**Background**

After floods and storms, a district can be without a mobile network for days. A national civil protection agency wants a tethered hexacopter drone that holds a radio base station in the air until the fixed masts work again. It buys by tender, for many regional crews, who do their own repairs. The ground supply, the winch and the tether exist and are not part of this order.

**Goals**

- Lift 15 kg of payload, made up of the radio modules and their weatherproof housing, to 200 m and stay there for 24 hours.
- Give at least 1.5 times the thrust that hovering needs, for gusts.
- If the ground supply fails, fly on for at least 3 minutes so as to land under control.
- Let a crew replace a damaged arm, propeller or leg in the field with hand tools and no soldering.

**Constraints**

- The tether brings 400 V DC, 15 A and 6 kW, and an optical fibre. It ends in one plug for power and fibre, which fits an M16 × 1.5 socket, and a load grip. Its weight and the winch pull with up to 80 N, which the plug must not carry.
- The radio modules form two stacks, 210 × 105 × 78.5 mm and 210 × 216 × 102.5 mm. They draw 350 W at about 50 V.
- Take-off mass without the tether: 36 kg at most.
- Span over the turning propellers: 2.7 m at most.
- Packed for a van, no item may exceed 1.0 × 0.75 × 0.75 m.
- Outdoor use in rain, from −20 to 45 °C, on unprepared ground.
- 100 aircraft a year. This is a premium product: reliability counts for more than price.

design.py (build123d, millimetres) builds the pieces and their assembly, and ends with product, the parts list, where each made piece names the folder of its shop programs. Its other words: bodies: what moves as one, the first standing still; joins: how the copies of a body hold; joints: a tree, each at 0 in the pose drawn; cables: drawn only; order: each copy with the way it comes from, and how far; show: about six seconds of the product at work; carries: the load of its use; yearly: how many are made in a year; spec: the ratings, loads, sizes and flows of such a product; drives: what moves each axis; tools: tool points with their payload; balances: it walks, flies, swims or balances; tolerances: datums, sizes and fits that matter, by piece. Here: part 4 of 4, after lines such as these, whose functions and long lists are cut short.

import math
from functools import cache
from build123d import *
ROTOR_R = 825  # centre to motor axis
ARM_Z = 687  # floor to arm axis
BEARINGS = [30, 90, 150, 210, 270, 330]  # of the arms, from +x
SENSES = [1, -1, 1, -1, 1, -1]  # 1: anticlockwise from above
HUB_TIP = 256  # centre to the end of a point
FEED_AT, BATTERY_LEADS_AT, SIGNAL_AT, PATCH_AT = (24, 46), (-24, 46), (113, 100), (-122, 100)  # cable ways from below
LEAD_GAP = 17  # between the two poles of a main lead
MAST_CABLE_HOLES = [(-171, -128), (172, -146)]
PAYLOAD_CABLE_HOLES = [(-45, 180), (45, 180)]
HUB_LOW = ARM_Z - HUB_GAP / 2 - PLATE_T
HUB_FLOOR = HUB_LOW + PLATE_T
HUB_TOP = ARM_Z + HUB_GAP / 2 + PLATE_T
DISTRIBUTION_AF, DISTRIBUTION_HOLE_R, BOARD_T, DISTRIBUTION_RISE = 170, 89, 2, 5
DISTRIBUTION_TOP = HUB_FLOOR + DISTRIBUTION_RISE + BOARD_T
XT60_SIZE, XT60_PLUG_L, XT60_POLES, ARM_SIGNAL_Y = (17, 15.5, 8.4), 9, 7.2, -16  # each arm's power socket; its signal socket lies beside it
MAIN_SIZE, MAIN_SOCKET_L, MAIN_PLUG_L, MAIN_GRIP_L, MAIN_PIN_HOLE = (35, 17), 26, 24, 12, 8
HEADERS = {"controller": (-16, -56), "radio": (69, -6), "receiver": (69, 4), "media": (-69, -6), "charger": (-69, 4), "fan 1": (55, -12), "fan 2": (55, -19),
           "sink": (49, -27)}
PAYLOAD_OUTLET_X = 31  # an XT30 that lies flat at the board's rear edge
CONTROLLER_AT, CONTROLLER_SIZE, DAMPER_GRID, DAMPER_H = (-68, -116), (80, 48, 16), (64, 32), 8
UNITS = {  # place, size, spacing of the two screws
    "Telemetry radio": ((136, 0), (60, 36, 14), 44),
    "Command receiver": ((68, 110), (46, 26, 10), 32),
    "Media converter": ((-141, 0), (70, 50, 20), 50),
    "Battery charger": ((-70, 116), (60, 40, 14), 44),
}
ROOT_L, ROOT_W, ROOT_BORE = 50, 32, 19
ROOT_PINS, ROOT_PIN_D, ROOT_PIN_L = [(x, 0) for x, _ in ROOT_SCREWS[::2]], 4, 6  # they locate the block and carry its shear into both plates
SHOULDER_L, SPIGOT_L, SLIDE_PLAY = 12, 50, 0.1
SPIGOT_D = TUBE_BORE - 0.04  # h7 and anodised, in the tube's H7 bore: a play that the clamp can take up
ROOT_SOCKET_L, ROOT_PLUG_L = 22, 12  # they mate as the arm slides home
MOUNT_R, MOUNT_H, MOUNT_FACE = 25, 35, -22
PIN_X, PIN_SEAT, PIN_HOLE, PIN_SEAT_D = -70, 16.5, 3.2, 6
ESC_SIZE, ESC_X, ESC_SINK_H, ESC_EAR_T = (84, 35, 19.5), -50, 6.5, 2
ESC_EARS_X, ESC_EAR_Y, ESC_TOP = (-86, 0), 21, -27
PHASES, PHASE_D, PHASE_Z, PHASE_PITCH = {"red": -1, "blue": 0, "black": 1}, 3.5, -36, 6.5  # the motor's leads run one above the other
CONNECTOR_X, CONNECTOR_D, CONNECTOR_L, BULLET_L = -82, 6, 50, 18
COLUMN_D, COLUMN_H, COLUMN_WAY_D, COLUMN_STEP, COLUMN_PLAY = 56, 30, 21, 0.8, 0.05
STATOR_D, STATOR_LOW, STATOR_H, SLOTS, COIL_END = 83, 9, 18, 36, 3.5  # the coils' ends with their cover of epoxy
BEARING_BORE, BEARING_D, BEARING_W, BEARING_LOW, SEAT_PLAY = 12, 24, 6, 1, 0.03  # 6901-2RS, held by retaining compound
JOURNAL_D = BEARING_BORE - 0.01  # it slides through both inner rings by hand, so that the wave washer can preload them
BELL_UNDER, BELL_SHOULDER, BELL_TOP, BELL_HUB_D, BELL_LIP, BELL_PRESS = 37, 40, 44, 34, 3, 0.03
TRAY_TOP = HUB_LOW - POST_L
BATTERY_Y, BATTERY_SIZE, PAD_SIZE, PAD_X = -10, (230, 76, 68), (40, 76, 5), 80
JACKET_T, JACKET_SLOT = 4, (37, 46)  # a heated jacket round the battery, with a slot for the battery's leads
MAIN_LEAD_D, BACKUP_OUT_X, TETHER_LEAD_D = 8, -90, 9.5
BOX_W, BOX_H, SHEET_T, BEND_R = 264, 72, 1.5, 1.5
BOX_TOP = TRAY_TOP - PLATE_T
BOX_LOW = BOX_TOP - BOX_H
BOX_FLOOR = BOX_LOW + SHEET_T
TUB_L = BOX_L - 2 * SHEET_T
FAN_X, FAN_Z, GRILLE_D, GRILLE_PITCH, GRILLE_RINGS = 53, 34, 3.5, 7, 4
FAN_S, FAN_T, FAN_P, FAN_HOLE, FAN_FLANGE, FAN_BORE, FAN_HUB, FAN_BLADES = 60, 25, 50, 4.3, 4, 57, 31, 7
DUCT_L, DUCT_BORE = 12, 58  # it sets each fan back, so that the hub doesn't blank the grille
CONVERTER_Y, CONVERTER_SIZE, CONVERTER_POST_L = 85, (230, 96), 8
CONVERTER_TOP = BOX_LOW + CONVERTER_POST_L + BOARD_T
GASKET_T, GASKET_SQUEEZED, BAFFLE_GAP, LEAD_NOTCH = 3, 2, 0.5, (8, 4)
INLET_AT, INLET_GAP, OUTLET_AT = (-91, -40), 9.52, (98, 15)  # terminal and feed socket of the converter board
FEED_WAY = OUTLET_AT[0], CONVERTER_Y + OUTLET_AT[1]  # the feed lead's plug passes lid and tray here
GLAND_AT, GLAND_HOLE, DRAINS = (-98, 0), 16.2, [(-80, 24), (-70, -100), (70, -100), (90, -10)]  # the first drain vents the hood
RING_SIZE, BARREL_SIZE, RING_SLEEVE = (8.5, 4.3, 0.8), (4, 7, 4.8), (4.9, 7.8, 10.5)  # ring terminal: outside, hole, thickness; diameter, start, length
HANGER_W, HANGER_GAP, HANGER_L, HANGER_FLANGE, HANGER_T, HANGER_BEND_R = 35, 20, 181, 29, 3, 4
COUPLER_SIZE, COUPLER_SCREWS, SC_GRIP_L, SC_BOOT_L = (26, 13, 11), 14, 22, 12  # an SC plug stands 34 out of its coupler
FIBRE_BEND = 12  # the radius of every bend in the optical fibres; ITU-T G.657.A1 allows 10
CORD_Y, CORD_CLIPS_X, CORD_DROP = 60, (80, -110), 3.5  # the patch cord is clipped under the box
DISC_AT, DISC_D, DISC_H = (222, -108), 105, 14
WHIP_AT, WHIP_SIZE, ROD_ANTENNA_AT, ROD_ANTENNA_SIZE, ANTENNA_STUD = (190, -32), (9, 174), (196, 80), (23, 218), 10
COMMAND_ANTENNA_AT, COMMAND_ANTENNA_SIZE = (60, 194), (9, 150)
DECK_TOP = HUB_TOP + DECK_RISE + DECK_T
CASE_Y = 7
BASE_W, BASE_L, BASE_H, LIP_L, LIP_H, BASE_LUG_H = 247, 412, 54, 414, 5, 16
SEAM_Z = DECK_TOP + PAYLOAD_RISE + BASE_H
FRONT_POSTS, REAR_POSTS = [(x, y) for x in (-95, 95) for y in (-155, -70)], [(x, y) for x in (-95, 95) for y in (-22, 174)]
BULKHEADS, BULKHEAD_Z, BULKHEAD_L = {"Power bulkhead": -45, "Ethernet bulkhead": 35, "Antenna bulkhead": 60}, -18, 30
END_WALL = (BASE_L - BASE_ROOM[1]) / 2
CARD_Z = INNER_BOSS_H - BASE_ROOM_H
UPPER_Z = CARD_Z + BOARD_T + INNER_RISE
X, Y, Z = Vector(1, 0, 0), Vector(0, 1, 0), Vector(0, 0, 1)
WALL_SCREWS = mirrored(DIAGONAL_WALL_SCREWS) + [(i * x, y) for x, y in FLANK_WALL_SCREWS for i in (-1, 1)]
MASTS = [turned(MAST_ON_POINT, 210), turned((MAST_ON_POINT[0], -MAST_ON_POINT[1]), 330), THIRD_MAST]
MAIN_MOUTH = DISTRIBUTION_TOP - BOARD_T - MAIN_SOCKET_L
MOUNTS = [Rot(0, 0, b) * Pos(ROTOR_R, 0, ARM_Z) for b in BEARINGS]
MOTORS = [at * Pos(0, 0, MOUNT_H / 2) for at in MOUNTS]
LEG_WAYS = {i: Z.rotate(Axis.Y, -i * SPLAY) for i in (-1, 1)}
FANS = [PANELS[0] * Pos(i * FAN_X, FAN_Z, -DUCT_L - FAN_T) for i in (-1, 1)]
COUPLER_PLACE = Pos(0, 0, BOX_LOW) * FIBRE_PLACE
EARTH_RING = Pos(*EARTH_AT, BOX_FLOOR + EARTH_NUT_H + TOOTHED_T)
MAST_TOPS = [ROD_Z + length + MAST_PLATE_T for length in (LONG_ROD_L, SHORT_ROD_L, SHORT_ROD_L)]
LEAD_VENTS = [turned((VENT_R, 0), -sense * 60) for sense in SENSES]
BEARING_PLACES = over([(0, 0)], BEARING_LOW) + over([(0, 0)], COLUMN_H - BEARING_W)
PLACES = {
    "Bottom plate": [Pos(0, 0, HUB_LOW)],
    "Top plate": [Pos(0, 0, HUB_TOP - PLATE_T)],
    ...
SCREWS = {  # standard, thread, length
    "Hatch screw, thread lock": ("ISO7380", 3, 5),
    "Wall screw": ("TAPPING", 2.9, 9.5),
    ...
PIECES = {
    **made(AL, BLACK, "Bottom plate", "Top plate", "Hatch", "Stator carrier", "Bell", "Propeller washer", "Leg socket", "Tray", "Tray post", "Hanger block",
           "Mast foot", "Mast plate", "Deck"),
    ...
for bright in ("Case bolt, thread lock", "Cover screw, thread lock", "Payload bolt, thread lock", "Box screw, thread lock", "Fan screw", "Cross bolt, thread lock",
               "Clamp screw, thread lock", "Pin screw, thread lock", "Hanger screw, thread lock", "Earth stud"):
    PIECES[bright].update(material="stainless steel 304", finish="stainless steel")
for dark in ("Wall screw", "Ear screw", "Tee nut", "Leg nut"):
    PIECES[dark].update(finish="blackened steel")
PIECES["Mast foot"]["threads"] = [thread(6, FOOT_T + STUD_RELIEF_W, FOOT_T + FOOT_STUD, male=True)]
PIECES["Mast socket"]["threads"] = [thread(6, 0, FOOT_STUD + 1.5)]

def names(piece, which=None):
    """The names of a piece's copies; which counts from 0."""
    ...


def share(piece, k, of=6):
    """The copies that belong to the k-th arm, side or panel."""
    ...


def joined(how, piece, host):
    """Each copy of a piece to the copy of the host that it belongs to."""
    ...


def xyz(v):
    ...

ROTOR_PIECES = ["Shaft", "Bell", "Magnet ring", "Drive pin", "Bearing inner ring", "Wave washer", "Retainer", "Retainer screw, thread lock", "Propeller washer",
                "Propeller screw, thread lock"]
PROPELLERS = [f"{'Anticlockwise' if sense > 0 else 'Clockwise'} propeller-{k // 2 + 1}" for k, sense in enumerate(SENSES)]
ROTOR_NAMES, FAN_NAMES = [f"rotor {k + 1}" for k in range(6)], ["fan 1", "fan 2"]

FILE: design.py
JOINS = [
    *joined("glue", "Arm tube", "Arm socket"),  # above the slit only; the jaw below it squeezes the tube onto the spigot
    *joined("glue", "Arm tube", "Motor mount"), *joined("glue", "Lead guide", "Arm tube"), *joined("glue", "Root plug", "Arm tube"), *joined("glue", "Root socket", "Root block"),
    *[[pin, f"Root block-{k // len(ROOT_PINS) % 6 + 1}", "press"] for k, pin in enumerate(names("Root pin"))],
    *joined("press", "Hatch nut", "Top plate"), *joined("press", "Fence stud", "Tray"),
    *[join for piece in ("Tab nut", "Earth stud", "Converter standoff") for join in joined("press", piece, "Box tub")],
    *joined("press", "Bracket insert", "Controller bracket"),  # melted in, and held by its knurl
    *joined("glue", "Stator core", "Stator carrier"), *joined("glue", "Bearing outer ring", "Stator carrier"),
    *joined("press", "Shaft", "Bell"), *joined("glue", "Magnet ring", "Bell"), *joined("press", "Drive pin", "Bell"),
    *joined("clamp", "Skid tee", "Leg"), *joined("clamp", "Skid tee", "Skid"), *joined("clamp", "Leg tee", "Leg"),
    *joined("clamp", "Leg tee", "Side brace"), *joined("clamp", "Cross tee", "Side brace"),
    *[[tee_copy, f"Cross brace-{k % 2 + 1}", "clamp"] for k, tee_copy in enumerate(names("Cross tee"))],
    *joined("press", "Black sleeve", "Skid"), *joined("press", "Red sleeve", "Skid"), *joined("press", "Middle sleeve", "Skid"),
    *joined("solder", "Power socket", "Distribution board"), *joined("solder", "Bus converter", "Converter board"),
    *[[socket, host, "solder"] for socket, host in zip(names("Main socket"), ("Distribution board-1", "Distribution board-1", "Converter board-1"))],
    *[join for kind in ("Power", "Main", "Root") for join in joined("press", f"{kind} plug", f"{kind} socket")],  # held by their sprung contacts, and pulled by hand
    *joined("glue", "Battery pad", "Tray"), *joined("press", "Guide pin", "Case base"), *joined("glue", "Board pad", "Bottom plate"),
    *joined("glue", "Floor gasket", "Converter hood"), *joined("glue", "Sink gasket", "Converter hood"), *joined("glue", "Sink thermistor", "Heat sink"),
    *joined("glue", "Cord clip", "Box tub"), *joined("press", "Battery jacket", "Battery"),
    *joined("tie", "Strap", "Tray"), *joined("tie", "Strap", "Battery jacket"),  # drawn tight and closed by hook and loop
    *[[rod, f"Mast plate-{k + 1}", "glue"] for k, rod in enumerate(names("Long rod") + names("Short rod"))],
    ["Thermal pad-1", "Heat sink-1", "glue"],
    *[[pad, host, "glue"] for pad, host in zip(names("Radio pad"), ("Case base-1", "Case base-1", "Radio amplifier-1"))],
    ["Satellite puck-1", "Mast plate-1", "glue"], ["Compass disc-1", "Mast plate-2", "glue"], ["Compass disc-1", "Mast plate-3", "glue"],
]


# ================================================================ cables
def cable(d, colour, *corners, frame=Location(), bend=6):
    """A lead along straight runs, bent to a little over three diameters at each corner, and no tighter than the radius bend."""
    way = [(frame * Pos(*corner)).position for corner in corners]
    runs = [(b - a).normalized() for a, b in zip(way, way[1:])]
    through = [(way[0], runs[0])]
    for corner, before, after in zip(way[1:], runs, runs[1:]):
        reach = max(3.1 * d, bend) * math.tan(math.radians(before.get_angle(after)) / 2)
        through += [(corner - before * reach, before), (corner + after * reach, after)]
    through.append((way[-1], runs[-1]))
    kept = [spot for spot, following in zip(through, through[1:]) if (following[0] - spot[0]).length > 0.5] + through[-1:]
    return {"d": d, "finish": f"{colour} plastic", "through": [["airframe", xyz(at), xyz(heading)] for at, heading in kept]}


def arm_cables(mount, vent):
    """Power and signal from the board to the root's socket, from its plug through the tube to the controller, and three phases back to the stator."""
    mouth = HUB_TIP + SHOULDER_L + SPIGOT_L - ROTOR_R
    socket, plug = mouth - ROOT_SOCKET_L, mouth + ROOT_PLUG_L
    edge, block, (vent_x, vent_y) = DISTRIBUTION_AF / 2 - ROTOR_R, HUB_TIP - ROOT_L - ROTOR_R, vent
    plug_z, outer, inner, level = DISTRIBUTION_TOP + XT60_SIZE[2] / 2 - ARM_Z, ESC_X + ESC_SIZE[0] / 2, ESC_X - ESC_SIZE[0] / 2, ESC_TOP - 7
    power = [cable(4.3, colour, *way, frame=mount) for j, colour in ((1, "red"), (-1, "black")) for way in (
        [(edge + XT60_PLUG_L, j * XT60_POLES / 2, plug_z), (block, j * 4, -3), (socket, j * 4, -3)],
        [(plug, j * 4, -3), (PIN_X - 40, j * 7, -3), (0, j * 7, -3), (32, j * 13, -42), (13, j * 13, -59), (outer, j * 13, level - 3)])]
    signal = [cable(2.5, "white", *way, frame=mount) for way in (
        [(edge, ARM_SIGNAL_Y, plug_z - 1), (edge + 30, ARM_SIGNAL_Y, plug_z - 1), (block - 30, 0, 4), (socket, 0, 4)],
        [(plug, 0, 4), (PIN_X - 40, 6, 4), (-14, 6, 4), (4, 0, 3), (14, 0, -24), (34, 0, -36), (16, 0, -54), (outer, 0, level)])]
    phases, joint, terminal_y = [], CONNECTOR_X + CONNECTOR_L / 2, math.copysign(6, vent_y)
    for colour, k in PHASES.items():
        x, run_z, terminal_z = vent_x + k * (PHASE_D + 0.2), PHASE_Z - k * PHASE_PITCH, level - k * (PHASE_D + 0.2)
        phases += [cable(PHASE_D, colour, (x, vent_y, MOUNT_H / 2 + STATOR_LOW - COIL_END), (x, vent_y, run_z), (joint + BULLET_L / 2, vent_y, run_z), frame=mount),
                   cable(PHASE_D, colour, (joint - BULLET_L / 2, vent_y, run_z), (inner - 24, vent_y, run_z), (inner - 24, terminal_y, terminal_z),
                         (inner, terminal_y, terminal_z), frame=mount)]
    return [*power, *signal, *phases]


def header(name, z=DISTRIBUTION_TOP):
    return (*HEADERS[name], z)


def unit_face(name, x, y, z=HUB_FLOOR + 7):
    """A place on a unit in the hub; x and y run from -1 to 1 across it."""
    (u, v), size, _ = UNITS[name]
    return u + x * size[0] / 2, v + y * size[1] / 2, z


def hub_cables():
    """Every socket that is plugged in the hub lies under the hatch."""
    high, (cx, cy) = HUB_TOP - 7, CONTROLLER_AT
    face, level = cy + CONTROLLER_SIZE[1] / 2, HUB_FLOOR + DAMPER_H + CONTROLLER_SIZE[2] / 2
    (px, py), (qx, qy) = MAST_CABLE_HOLES
    puck, disc = (*MASTS[0], MAST_TOPS[0] + 6), (*DISC_AT, MAST_TOPS[1] + DISC_H / 2)
    radio, media = unit_face("Telemetry radio", -1, -0.4, HUB_FLOOR + 12), unit_face("Media converter", 1, -0.4, HUB_FLOOR + 16)
    receiver, charger = unit_face("Command receiver", 0, -1), unit_face("Battery charger", 0.3, -1, HUB_FLOOR + 11)
    radio_coax, receiver_coax = unit_face("Telemetry radio", -0.8, -1), unit_face("Command receiver", -1, -0.4)
    return [
        cable(4, "grey", header("controller"), header("controller", high), (cx + 24, face + 28, high), (cx + 24, face, level + 4)),
        cable(2.5, "grey", header("radio"), header("radio", high), (radio[0] - 22, radio[1], high), radio),
        cable(2.5, "grey", header("media"), header("media", high), (media[0] + 22, media[1], high), media),
        cable(2.5, "grey", header("receiver"), header("receiver", high), (receiver[0], receiver[1] - 34, high), (receiver[0], receiver[1] - 14, receiver[2]), receiver),
        cable(3, "grey", header("charger"), header("charger", high), (charger[0] - 14, charger[1] - 36, high), (charger[0] - 4, charger[1] - 12, charger[2] + 2), charger),
        cable(2, "black", radio_coax, (radio_coax[0], WHIP_AT[1], radio_coax[2]), (150, WHIP_AT[1], high), (*WHIP_AT, high), (*WHIP_AT, HUB_LOW + ANTENNA_STUD)),
        cable(2, "black", receiver_coax, (receiver_coax[0] - 8, *receiver_coax[1:]), (receiver_coax[0] - 8, 135, receiver_coax[2]), (COMMAND_ANTENNA_AT[0], 165, high),
              (*COMMAND_ANTENNA_AT, high), (*COMMAND_ANTENNA_AT, HUB_LOW + ANTENNA_STUD)),
        cable(3, "black", (puck[0] + 24, puck[1], puck[2]), (px + 2, py - 6, puck[2] - 4), (px, py, puck[2] - 60), (px, py, high - 5), (px + 34, py + 22, high),
              (cx - 42, face + 20, high), (cx - 16, face + 20, high - 3), (cx - 16, face, level + 2)),
        cable(3.5, "black", (disc[0] - 50, disc[1] - 16, disc[2]), (qx - 20, qy + 16, disc[2] - 4), (qx - 18, qy + 14, disc[2] - 70), (qx, qy, HUB_TOP + 40),
              (qx, qy, high - 6), (qx - 30, qy + 24, high - 6), (90, -96, high + 2), (cx + 2, face + 18, high + 2), (cx + 2, face, level + 3)),
    ]


def tether_cables():
    """One sheathed cable from the socket to the gland; its cores part under the hood."""
    (gx, gy), socket, inside, top = GLAND_AT, BOX_LOW - HANGER_L + 40, BOX_FLOOR + 12, BOX_FLOOR + 36
    entry, ring = CONVERTER_TOP + 6, (EARTH_RING * Pos(sum(BARREL_SIZE[1:]), 0, BARREL_SIZE[0] / 2)).position
    cores = [cable(3, colour, (gx + i * 1.8, gy + 1, inside), (gx + i * 1.8, gy + 1, top), (x, gy + 21, top), (x, gy + 21, entry), (x, CONVERTER_Y + INLET_AT[1] - 5, entry))
             for i, colour in ((-1, "red"), (1, "black")) for x in [INLET_AT[0] + i * INLET_GAP / 2]]
    return [cable(TETHER_LEAD_D, "black", (0, 0, socket), (0, 0, BOX_LOW - 55), (gx, gy, BOX_LOW - 55), (gx, gy, inside)), *cores,
            cable(3, "green", (gx, gy - 2, inside), (gx, gy - 2, top), (ring.X + 15, ring.Y, top), (ring.X + 15, ring.Y, ring.Z), ring)]


def box_cables():
    socket, high, plugs, over_tray = BOX_LOW - HANGER_L + 40, HUB_TOP - 7, MAIN_MOUTH - MAIN_PLUG_L, TRAY_TOP + 19
    (sx, sy), (px, py), rear = SIGNAL_AT, PATCH_AT, BATTERY_Y + BATTERY_SIZE[1] / 2
    in_notch, fan_back, under_box = BOX_TOP - SHEET_T - LEAD_NOTCH[1] / 2 - BAFFLE_GAP, DUCT_L + FAN_T - TUB_L / 2, BOX_LOW - CORD_DROP
    feed, backup = [], []
    for i, colour in ((1, "red"), (-1, "black")):
        box, hub = (FEED_WAY[0], FEED_WAY[1] - i * LEAD_GAP / 2), (FEED_AT[0] + i * LEAD_GAP / 2, FEED_AT[1])
        feed.append(cable(MAIN_LEAD_D, colour, (*box, CONVERTER_TOP + MAIN_SOCKET_L + MAIN_PLUG_L), (*box, over_tray), (*hub, over_tray), (*hub, plugs)))
        out, hub, turn = BACKUP_OUT_X - i * 6, (BATTERY_LEADS_AT[0] + i * LEAD_GAP / 2, BATTERY_LEADS_AT[1]), BATTERY_LEADS_AT[1] + 57 + i * 6
        backup.append(cable(MAIN_LEAD_D, colour, (out, rear, TRAY_TOP + 36), (out, rear + 20, TRAY_TOP + 36), (out, turn, over_tray), (hub[0], turn, over_tray), (*hub, over_tray),
                            (*hub, plugs)))
    fans = [cable(2.5, "red", header(name), header(name, high), (sx + i * 1.5, sy - 2, high), (sx + i * 1.5, sy - 2, in_notch - 12), (sx + i * 1.5, sy - 32, in_notch),
                  (sx + i * 1.5, 30, in_notch), (i * FAN_X + 26, fan_back + 30, in_notch), (i * FAN_X + 26, fan_back, in_notch - 6)) for i, name in zip((-1, 1), FAN_NAMES)]
    probe, charger, media = PLACES["Sink thermistor"][0].position, unit_face("Battery charger", -1, -0.5), unit_face("Media converter", 0.8, 1)
    sink = cable(2, "white", header("sink"), header("sink", high), (sx, sy + 2, high), (sx, sy + 2, probe.Z + 4), (sx, probe.Y + 12, probe.Z + 4), (probe.X, probe.Y + 12, probe.Z),
                 probe)
    cells = cable(4, "grey", charger, (px + 5, charger[1], charger[2] + 3), (px + 5, charger[1], TRAY_TOP + 60), (px + 14, rear + 30, TRAY_TOP + 60), (px + 14, rear, TRAY_TOP + 60))
    beside = charger[1] - 5
    heater = cable(2.5, "red", (charger[0], beside, charger[2]), (px + 5, beside, charger[2] + 3), (px + 5, beside, TRAY_TOP + 70), (-60, rear + 32, TRAY_TOP + 70),
                   (-60, rear + JACKET_T, TRAY_TOP + 70))
    boot = COUPLER_SIZE[0] / 2 + SC_GRIP_L + SC_BOOT_L

    def on_axis(x, y=0, z=0):
        return (COUPLER_PLACE * Pos(x, y, COUPLER_SIZE[2] / 2 + z)).position

    patch = cable(3, "yellow", on_axis(boot), on_axis(boot + 15), (246, -88, 502), (254, -64, 486), (250, -38, 502), (214, -1, 500), (165, 14, 499), (129, 20, under_box),
                  (105, CORD_Y, under_box), (-168, CORD_Y, under_box), (-168, CORD_Y, HUB_LOW - 30), (px - 3, py - 3, HUB_LOW - 20), (px - 3, py - 3, HUB_FLOOR + 9),
                  (media[0], 70, media[2]), media, bend=FIBRE_BEND)
    fibres = [cable(1.2, "white", (4, j * 2, socket), (12, j * 2, socket + 12), (12, j * 2, under_box - 8), (150, -20 + j, under_box - 8), (192, -32 + j, 490), (208 + j, -44, 462),
                    (222, -80, 455 + 3 * j), (222, -130, 465 + 4 * j), (201, -165, 485 + 2 * j), (184, -165 + j, 525), (150, -135, 535 + j),
                    *[on_axis(-boot - FIBRE_BEND, j * 0.7, z) for z in (29, 0)], on_axis(-boot, j * 0.7), bend=FIBRE_BEND) for j in (-1, 1)]
    return [*feed, *backup, *fans, sink, cells, heater, patch, *fibres]


def payload_cables():
    low, high, rear, level = HUB_FLOOR + 10, HUB_TOP - 8, CASE_Y + BASE_L / 2, SEAM_Z + BULKHEAD_Z
    (lx, ly), (rx, ry), media = *PAYLOAD_CABLE_HOLES, unit_face("Media converter", 1, 0.6, HUB_FLOOR + 16)
    outlet = PAYLOAD_OUTLET_X, DISTRIBUTION_AF / 2, DISTRIBUTION_TOP + 3
    front, baseband = CASE_Y + FRONT_POSTS[1][1] + 10, CASE_Y + REAR_POSTS[0][1] - 10
    (power, ethernet, aerial), inside, behind = BULKHEADS.values(), rear - END_WALL, rear + BULKHEAD_L + 18

    def climb(x, y, plug):
        return (x, y, low), (x, y, HUB_TOP + 24), (plug, behind, HUB_TOP + 24), (plug, behind, level), (plug, rear + BULKHEAD_L, level)

    return [
        cable(5, "black", outlet, (outlet[0], outlet[1] + 25, outlet[2]), (10, 130, high), (-16, 140, high), (lx - 2, ly - 32, low), *climb(lx - 2, ly, power)),
        cable(4, "blue", media, (media[0] + 16, *media[1:]), (-84, 50, high), (-30, 112, high + 3), (rx - 25, ry - 36, high + 3), (rx - 2, ry - 24, low),
              *climb(rx - 2, ry, ethernet)),
        cable(3, "black", (*ROD_ANTENNA_AT, HUB_LOW + ANTENNA_STUD), (*ROD_ANTENNA_AT, high + 2), (160, 80, high + 2), (112, 122, high + 2), (rx + 3, ry - 34, low),
              *climb(rx + 3, ry, aerial)),
        cable(5, "black", (power, inside, level), (power, rear - 22, level), (power, rear - 52, SEAM_Z - 2), (power, baseband - 6, SEAM_Z - 2),
              (power, front, SEAM_Z - 6)),
        cable(4, "blue", (ethernet, inside, level), (ethernet, CASE_Y + REAR_POSTS[1][1] - 24, level)),
        cable(3, "black", (aerial, inside, level), (aerial, rear - 36, level), (aerial, rear - 36, SEAM_Z + UPPER_Z)),
        *[cable(4, "grey", (x, front, SEAM_Z + z), (x, baseband, SEAM_Z + z)) for x, z in ((0, -16), (30, -16), (0, 25))],
        cable(3, "red", (0, front - 30, SEAM_Z + CARD_Z + BOARD_T + 22), (0, front - 30, SEAM_Z + UPPER_Z)),
    ]


# ================================================================ order of assembly
def put(piece, travel, which=None, way=Z, then=()):
    """Steps that bring copies in from a way in their own frame, or round a corner; those that come alike come together."""
    steps = {}
    for k in range(len(PLACES[piece])) if which is None else which:
        at = PLACES[piece][k]
        steps.setdefault(tuple(tuple(xyz((at * Pos(move)).position - at.position)) for move in (way * travel, *then)), []).append(f"{piece}-{k + 1}")
    return [{"put": copy_names, **({"path": [list(move) for move in moves]} if then else {"from": xyz(Vector(moves[0]) / travel), "travel": travel})}
            for moves, copy_names in steps.items()]


def bring(copy_names, way, travel):
    return [{"put": copy_names, "from": xyz(way), "travel": travel}]


def screw_in(piece, which=None):
    return put(piece, SCREWS[piece][2] + 2, which)


def start(*copy_names):
    return [{"put": list(copy_names)}]


def group(name, steps, way, travel):
    return [{"group": name, "steps": steps}, *bring([f"@{name}"], way, travel)]


def converter_box():
    front = [*start("Front panel-1"), *put("Fan duct", 10, way=-Z), *[step for k in (1, 2) for step in bring([f"Fan frame-{k}", f"Fan rotor-{k}"], Y, 30)],
             *screw_in("Fan screw"), *put("Fan nut", 8, then=[14 * Y])]
    hood = [*start("Converter hood-1"), *put("Floor gasket", 10, way=-Z), *put("Sink gasket", 30, way=-Z)]
    tray = [*start("Tray-1"), *put("Fence stud", 12, way=-Z), *put("Feed grommet", 6)]
    return [
        *start("Box tub-1"), *put("Tab nut", 4), *put("Earth stud", 18, way=-Z), *put("Converter standoff", 10, way=-Z), *put("Cable gland", 10), *put("Gland nut", 8),
        *put("Earth nut", 16), *put("Earth washer", 14), *bring(["Earth terminal-1", "Earth sleeve-1"], Z, 14), *put("Earth lock nut", 12),
        *group("coupler", [*start("Fibre bracket-1"), *bring(["Fibre coupler-1", "Tether fibre plug-1", "Patch plug-1"], Z, 15),
                           *screw_in("Coupler screw, thread lock")], X, 20), *screw_in("Fibre screw"),
        *group("converter", [*start("Converter board-1"), *put("Bus converter", 10), *put("Main socket", 10, [2], -Z)], Z, 70), *screw_in("Converter screw, thread lock"),
        *put("Sink standoff", 10), *put("Thermal pad", 10), *group("sink", [*start("Heat sink-1"), *put("Sink thermistor", 15, way=-Z)], Z, 60),
        *screw_in("Sink screw, thread lock"), *group("hood", hood, Z, 75), *screw_in("Hood screw"),
        *put("Box pillar", 75), *put("Hanger cheek", 10, way=-Z), *screw_in("Cheek screw, thread lock"), *screw_in("Pillar screw, thread lock", range(4)),
        *put("Anchor pillar", 75), *put("Eye bolt", 15), *put("Hanger block", 15, way=-Z), *screw_in("Hanger screw, thread lock"), *put("Tether socket", 45, way=-Z),
        *put("Cord clip", 5), *put("Corner bar", 75), *screw_in("Box screw, thread lock", range(4)),
        *group("front panel", front, -Y, 45), *put("Rear panel", 10), *screw_in("Box screw, thread lock", range(4, 14)), *put("Box lid", 10),
        *group("tray", tray, Z, 10), *screw_in("Pillar screw, thread lock", range(4, 13)), *put("Main plug", 55, [2], -Z),
        *put("Battery pad", 10), *put("Battery fence", 12), *put("Fence nut", 10),
        *group("battery", [*start("Battery-1"), *put("Battery jacket", 235, way=X)], Z, 30), *[{"put": [strap], "in_place": "threaded"} for strap in names("Strap")],
    ]


def side_brace(k):
    pair = share("Leg", k, 2)
    return [*start(f"Side brace-{k + 1}"), *put("Cross tee", 80, pair, -Y), *put("Leg tee", 25, pair, -Z)]


def skid(k):
    return group(f"skid {k + 1}", [*start(f"Skid-{k + 1}"), *put("Middle sleeve", 430, [k]), *put("Skid tee", 205, share("Leg", k, 2), -Y),
                                   *put("Black sleeve", 155, [k], -Z), *put("Red sleeve", 155, [k], -Z)], -LEG_WAYS[2 * k - 1], 30)


def landing_gear():
    """The braces slide up the left legs; the right legs are pushed up through their tees."""
    braces = [*side_brace(0), *put("Cross brace", 25), *group("right brace", side_brace(1), X, 25),
              *screw_in("Tee screw", range(8, 12)), *put("Tee nut", 8, range(8, 12))]
    return [*put("Leg", 50, [0, 1], -Z), *group("braces", braces, -LEG_WAYS[-1], 440), *put("Leg", 300, [2, 3], -Z), *screw_in("Leg bolt"), *put("Leg nut", 8),
            *skid(0), *skid(1), *screw_in("Tee screw", range(8)), *put("Tee nut", 8, range(8))]


def hub_floor():
    board = [*start("Distribution board-1"), *put("Power socket", 10), *put("Main socket", 10, [0, 1], -Z)]
    return [
        *start("Bottom plate-1"), *put("Middle grommet", 6, [0]), *put("Large grommet", 6), *put("Root block", 20), *put("Root pin", 8, range(12)),
        *screw_in("Root screw, thread lock", range(24)), *put("Root socket", 25, way=X), *put("Leg socket", 10, way=-Z),
        *put("Hub standoff", 35), *screw_in("Frame screw, thread lock", range(8)), *put("Tray post", 10, way=-Z), *put("Tray stay", 10, way=-Z),
        *screw_in("Frame screw, thread lock", range(8, 32)),
        *put("Board spacer", 10), *put("Board pad", 10), *group("distribution", board, Z, 55), *screw_in("Board screw"), *put("Board nut", 8),
        *group("controller", [*start("Flight controller-1"), *put("Damper", 8, way=-Z)], Z, 30), *[step for name in UNITS for step in put(name, 30)],
        *screw_in("Unit screw, thread lock"),
        *put("Whip antenna", 10, way=-Z), *put("Payload antenna", 10, way=-Z), *put("Command antenna", 10, way=-Z), *put("Antenna nut", 8),
        *bring(names("Diagonal wall") + names("Flank wall"), Z, 35), *screw_in("Wall screw", range(len(WALL_SCREWS))),
    ]


def hub_roof():
    roof = [*start("Top plate-1"), *put("Hatch nut", 4), *put("Middle grommet", 6, [1, 2]), *put("Small grommet", 6)]
    return [*group("roof", roof, Z, 10), *put("Root pin", 8, range(12, 24)), *screw_in("Root screw, thread lock", range(24, 48)),
            *screw_in("Wall screw", range(len(WALL_SCREWS), 2 * len(WALL_SCREWS))), *put("Deck standoff", 10)]


def arm(k):
    n, outward = k + 1, X.rotate(Axis.Z, BEARINGS[k])
    rotor = [*start(f"Bell-{n}"), *put("Shaft", 20, [k], -Z), *put("Drive pin", 14, share("Drive pin", k)), *put("Magnet ring", 10, [k], -Z)]
    motor = [*start(f"Stator carrier-{n}"), *bring([f"Bearing outer ring-{2 * n - 1}", f"Bearing inner ring-{2 * n - 1}"], -Z, 12),
             *bring([f"Bearing outer ring-{2 * n}", f"Bearing inner ring-{2 * n}"], Z, 8), *bring([f"Stator core-{n}", f"Stator winding-{n}"], Z, 28),
             *put("Wave washer", 5, [k]),
             *group(f"rotor of arm {n}", rotor, Z, 35), *put("Retainer", 5, [k], -Z), *screw_in("Retainer screw, thread lock", [k])]
    bracket = [*start(f"Controller bracket-{n}"), *put("Bracket insert", 8, [k])]
    return [*group(f"arm {n}", [
        *start(f"Arm tube-{n}"), *put("Root plug", 65, [k], -X), *put("Lead guide", 52, [k], X), *put("Arm socket", 48, [k], -X), *put("Motor mount", 55, [k], X),
        *group(f"motor {n}", motor, Z, 10),
        *screw_in("Motor screw, thread lock", share("Motor screw, thread lock", k)),
        *group(f"bracket {n}", bracket, -Z, 10), *screw_in("Pin screw, thread lock", [k]), *bring([f"Speed controller-{n}", f"Controller sink-{n}"], -Z, 10),
        *screw_in("Ear screw", share("Ear screw", k)), *screw_in("Bracket screw, thread lock", share("Bracket screw, thread lock", k)),
        *[step for colour in PHASES for step in put(f"{colour.title()} phase connector", 10, [k], Y)]], outward, 65),
        *screw_in("Cross bolt, thread lock", [k]), *screw_in("Clamp screw, thread lock", share("Clamp screw, thread lock", k))]


def radio_case():
    return [
        *start("Case base-1"), *put("Guide pin", 16), *[step for name in BULKHEADS for step in put(name, 10)], *put("Radio pad", 40, [0, 1]),
        *put("Radio supply", 40), *put("Baseband board", 40), *put("Radio standoff", 10),
        *put("Radio amplifier", 10), *put("Cavity filter", 10), *screw_in("Radio screw, thread lock"), *put("Radio pad", 5, [2]), *put("Seam seal", 5),
        *put("Case top", 75),
        *put("Case bolt, thread lock", 22, then=[20 * Y]), *put("Cover seal", 5), *put("Case cover", 15), *screw_in("Cover screw, thread lock"),
        *put("Payload spacer", 10, way=-Z), *put("Deck", 10, way=-Z), *screw_in("Payload bolt, thread lock"),
    ]


ORDER = [
    *hub_floor(), *put("Power plug", 8, way=X, then=[20 * Z]), *group("converter box", converter_box(), -Z, 200), *screw_in("Tray screw, thread lock"),
    *put("Main plug", 14, [0, 1], -Z, [40 * Y]), *hub_roof(), *landing_gear(),
    *put("Mast foot", 10), *screw_in("Foot screw, thread lock"), *put("Mast socket", 10), *put("Long rod", 15), *put("Short rod", 15), *put("Mast set screw, thread lock", 6),
    *put("Mast plate", 10), *put("Satellite puck", 10), *put("Compass disc", 10), *put("Hatch", 10), *screw_in("Hatch screw, thread lock"),
    *group("payload", radio_case(), Z, 20), *screw_in("Deck screw, thread lock"), *[step for k in range(6) for step in arm(k)],
    *bring(PROPELLERS, Z, 15), *put("Propeller washer", 10), *screw_in("Propeller screw, thread lock"),
]


def spin(turns, seconds, **more):
    return {"move": {**{name: 360 * turns * sense for name, sense in zip(ROTOR_NAMES, SENSES)}, **{name: 720 * turns for name in FAN_NAMES}}, "seconds": seconds, **more}


product = {
    "name": "Hexacopter drone that carries a mobile base station",
    "yearly": 100,
    "pieces": PIECES,
    "bodies": {
        "airframe": ["Bottom plate-1"],
        **{name: [PROPELLERS[k], *[copy for piece in ROTOR_PIECES for copy in names(piece, share(piece, k))]] for k, name in enumerate(ROTOR_NAMES)},
        **{name: names("Fan rotor", [k]) for k, name in enumerate(FAN_NAMES)},
    },
    "joins": JOINS,
    "joints": [
        *[{"name": name, "type": "hinge", "on": "airframe", "moves": name, "at": xyz(at.position), "axis": [0, 0, 1]} for name, at in zip(ROTOR_NAMES, MOTORS)],
        *[{"name": name, "type": "hinge", "on": "airframe", "moves": name, "at": xyz(at.position), "axis": [0, -1, 0]} for name, at in zip(FAN_NAMES, FANS)],
    ],
    "drives": [{"joint": name, "by": [f"Stator core-{k + 1}", f"Magnet ring-{k + 1}"], "rated": 2.5, "peak": 4, "speed": 4200 * 6} for k, name in enumerate(ROTOR_NAMES)],
    "tools": [{"on": "Deck-1", "at": [0, CASE_Y, DECK_TOP], "payload_kg": 15}],
    "balances": True,  # it flies
    "tolerances": {  # the arms' spigots; the motors' bearing seats and press fit
        "Root block": {"features": [{"at": [SHOULDER_L + SPIGOT_L / 2, 0, SPIGOT_D / 2], "size": "h7"}]},
        "Stator carrier": {"features": [{"at": [(BEARING_D + SEAT_PLAY) / 2, 0, at.position.Z + BEARING_W / 2], "size": "JS7"} for at in BEARING_PLACES]},
        "Shaft": {"features": [{"at": [d / 2, 0, z], "size": "h6"} for d, z in ((JOURNAL_D, COLUMN_H / 2), (BEARING_BORE, (BELL_UNDER + BELL_TOP) / 2))]},
        "Bell": {"features": [{"at": [(BEARING_BORE - BELL_PRESS) / 2, 0, (BELL_UNDER + BELL_TOP) / 2], "size": "JS6"}]},
    },
    "carries": [{"on": ["Deck-1"], "newtons": 150}, {"on": ["Eye bolt-1"], "newtons": 80}],  # payload; 200 m of tether and the winch's pull
    # Rails
    #   400 V, 15 A: ground station (it makes up the tether's drop, holds 405 V at the socket and limits at 18 A), tether socket, a sheathed cable of three
    #     2.5 mm2 cores, screw terminal, 20 A fuse and filter of the converter board. Its return is isolated from everything else.
    #   Earth: the tether's screen, the socket's third pole, the green-yellow core, a stud clinched into the box's floor. The heat sink is earthed by
    #     clinched standoffs; the hood is a second insulation toward lid and panels.
    #   50 V, 120 A: five isolated bus converters, two 16 mm2 leads with a main plug at each end, an ideal diode on the distribution board, so that
    #     nothing flows back into the tether.
    #   44.4 V, 10 Ah, 300 A: fused backup battery, two 16 mm2 leads, a main plug, a shunt and a second ideal diode. The charger holds it at 48.6 V, below the
    #     rail; it gives what the tether can't at full thrust (259 A in all), and four minutes of hover without the tether.
    #   12 V, 1 A, twice: converters on the distribution board, each to one supply input of the flight controller; radios and media converter by own fuses.
    # Loads
    #   Each motor (2.45 N m and 17.5 A in hover with the whole tether; 118 N of thrust at 4 N m and 42 A): its 80 A controller by three phase leads
    #     with bullet plugs; the controller by two 4 mm2 leads and a signal lead, through the root's blind-mate plug, an XT60 plug and a 60 A fuse.
    #     It has no brake or encoder.
    #   Flight controller: one harness to the board, with both 12 V rails, six throttle lines, the radios' and the charger's lines, the voltages of feed and
    #     battery, the battery's current and the heat sink's temperature.
    #   Satellite receivers: a lead each to the flight controller, with 5 V and data.
    #   Battery jacket (50 W, switched by its own thermostat): a lead from the charger's input terminals, so that it never draws on the battery.
    #   Fans and charger: a fused lead each from the feed. Telemetry radio, command receiver, media converter: a lead each from a header of the board.
    #   Base station (7 A): a fused lead from the 50 V rail, Ethernet from the media converter, a coaxial lead to its antenna, each by a bulkhead plug.
    #   The stop button is on the ground: it switches the tether off, and the flight controller sees the feed fall and lands on the battery. The pilot's
    #     motor stop grounds all six throttle lines from the receiver's switched output, whatever the flight controller does.
    "cables": [*[lead for mount, vent in zip(MOUNTS, LEAD_VENTS) for lead in arm_cables(mount, vent)], *hub_cables(), *tether_cables(), *box_cables(), *payload_cables()],
    "order": ORDER,
    "show": [spin(0.5, 1.5), spin(3, 1.5, steady=True), spin(11, 2, steady=True), spin(12, 1)],
    "spec": {"grams": 36000,  # an estimate: 21 kg of aircraft with its leads and 15 kg of base station
             "volts": 400, "watts": 6000, "use": "outdoor", "celsius": [-20, 45], "rpm": 4200},
}
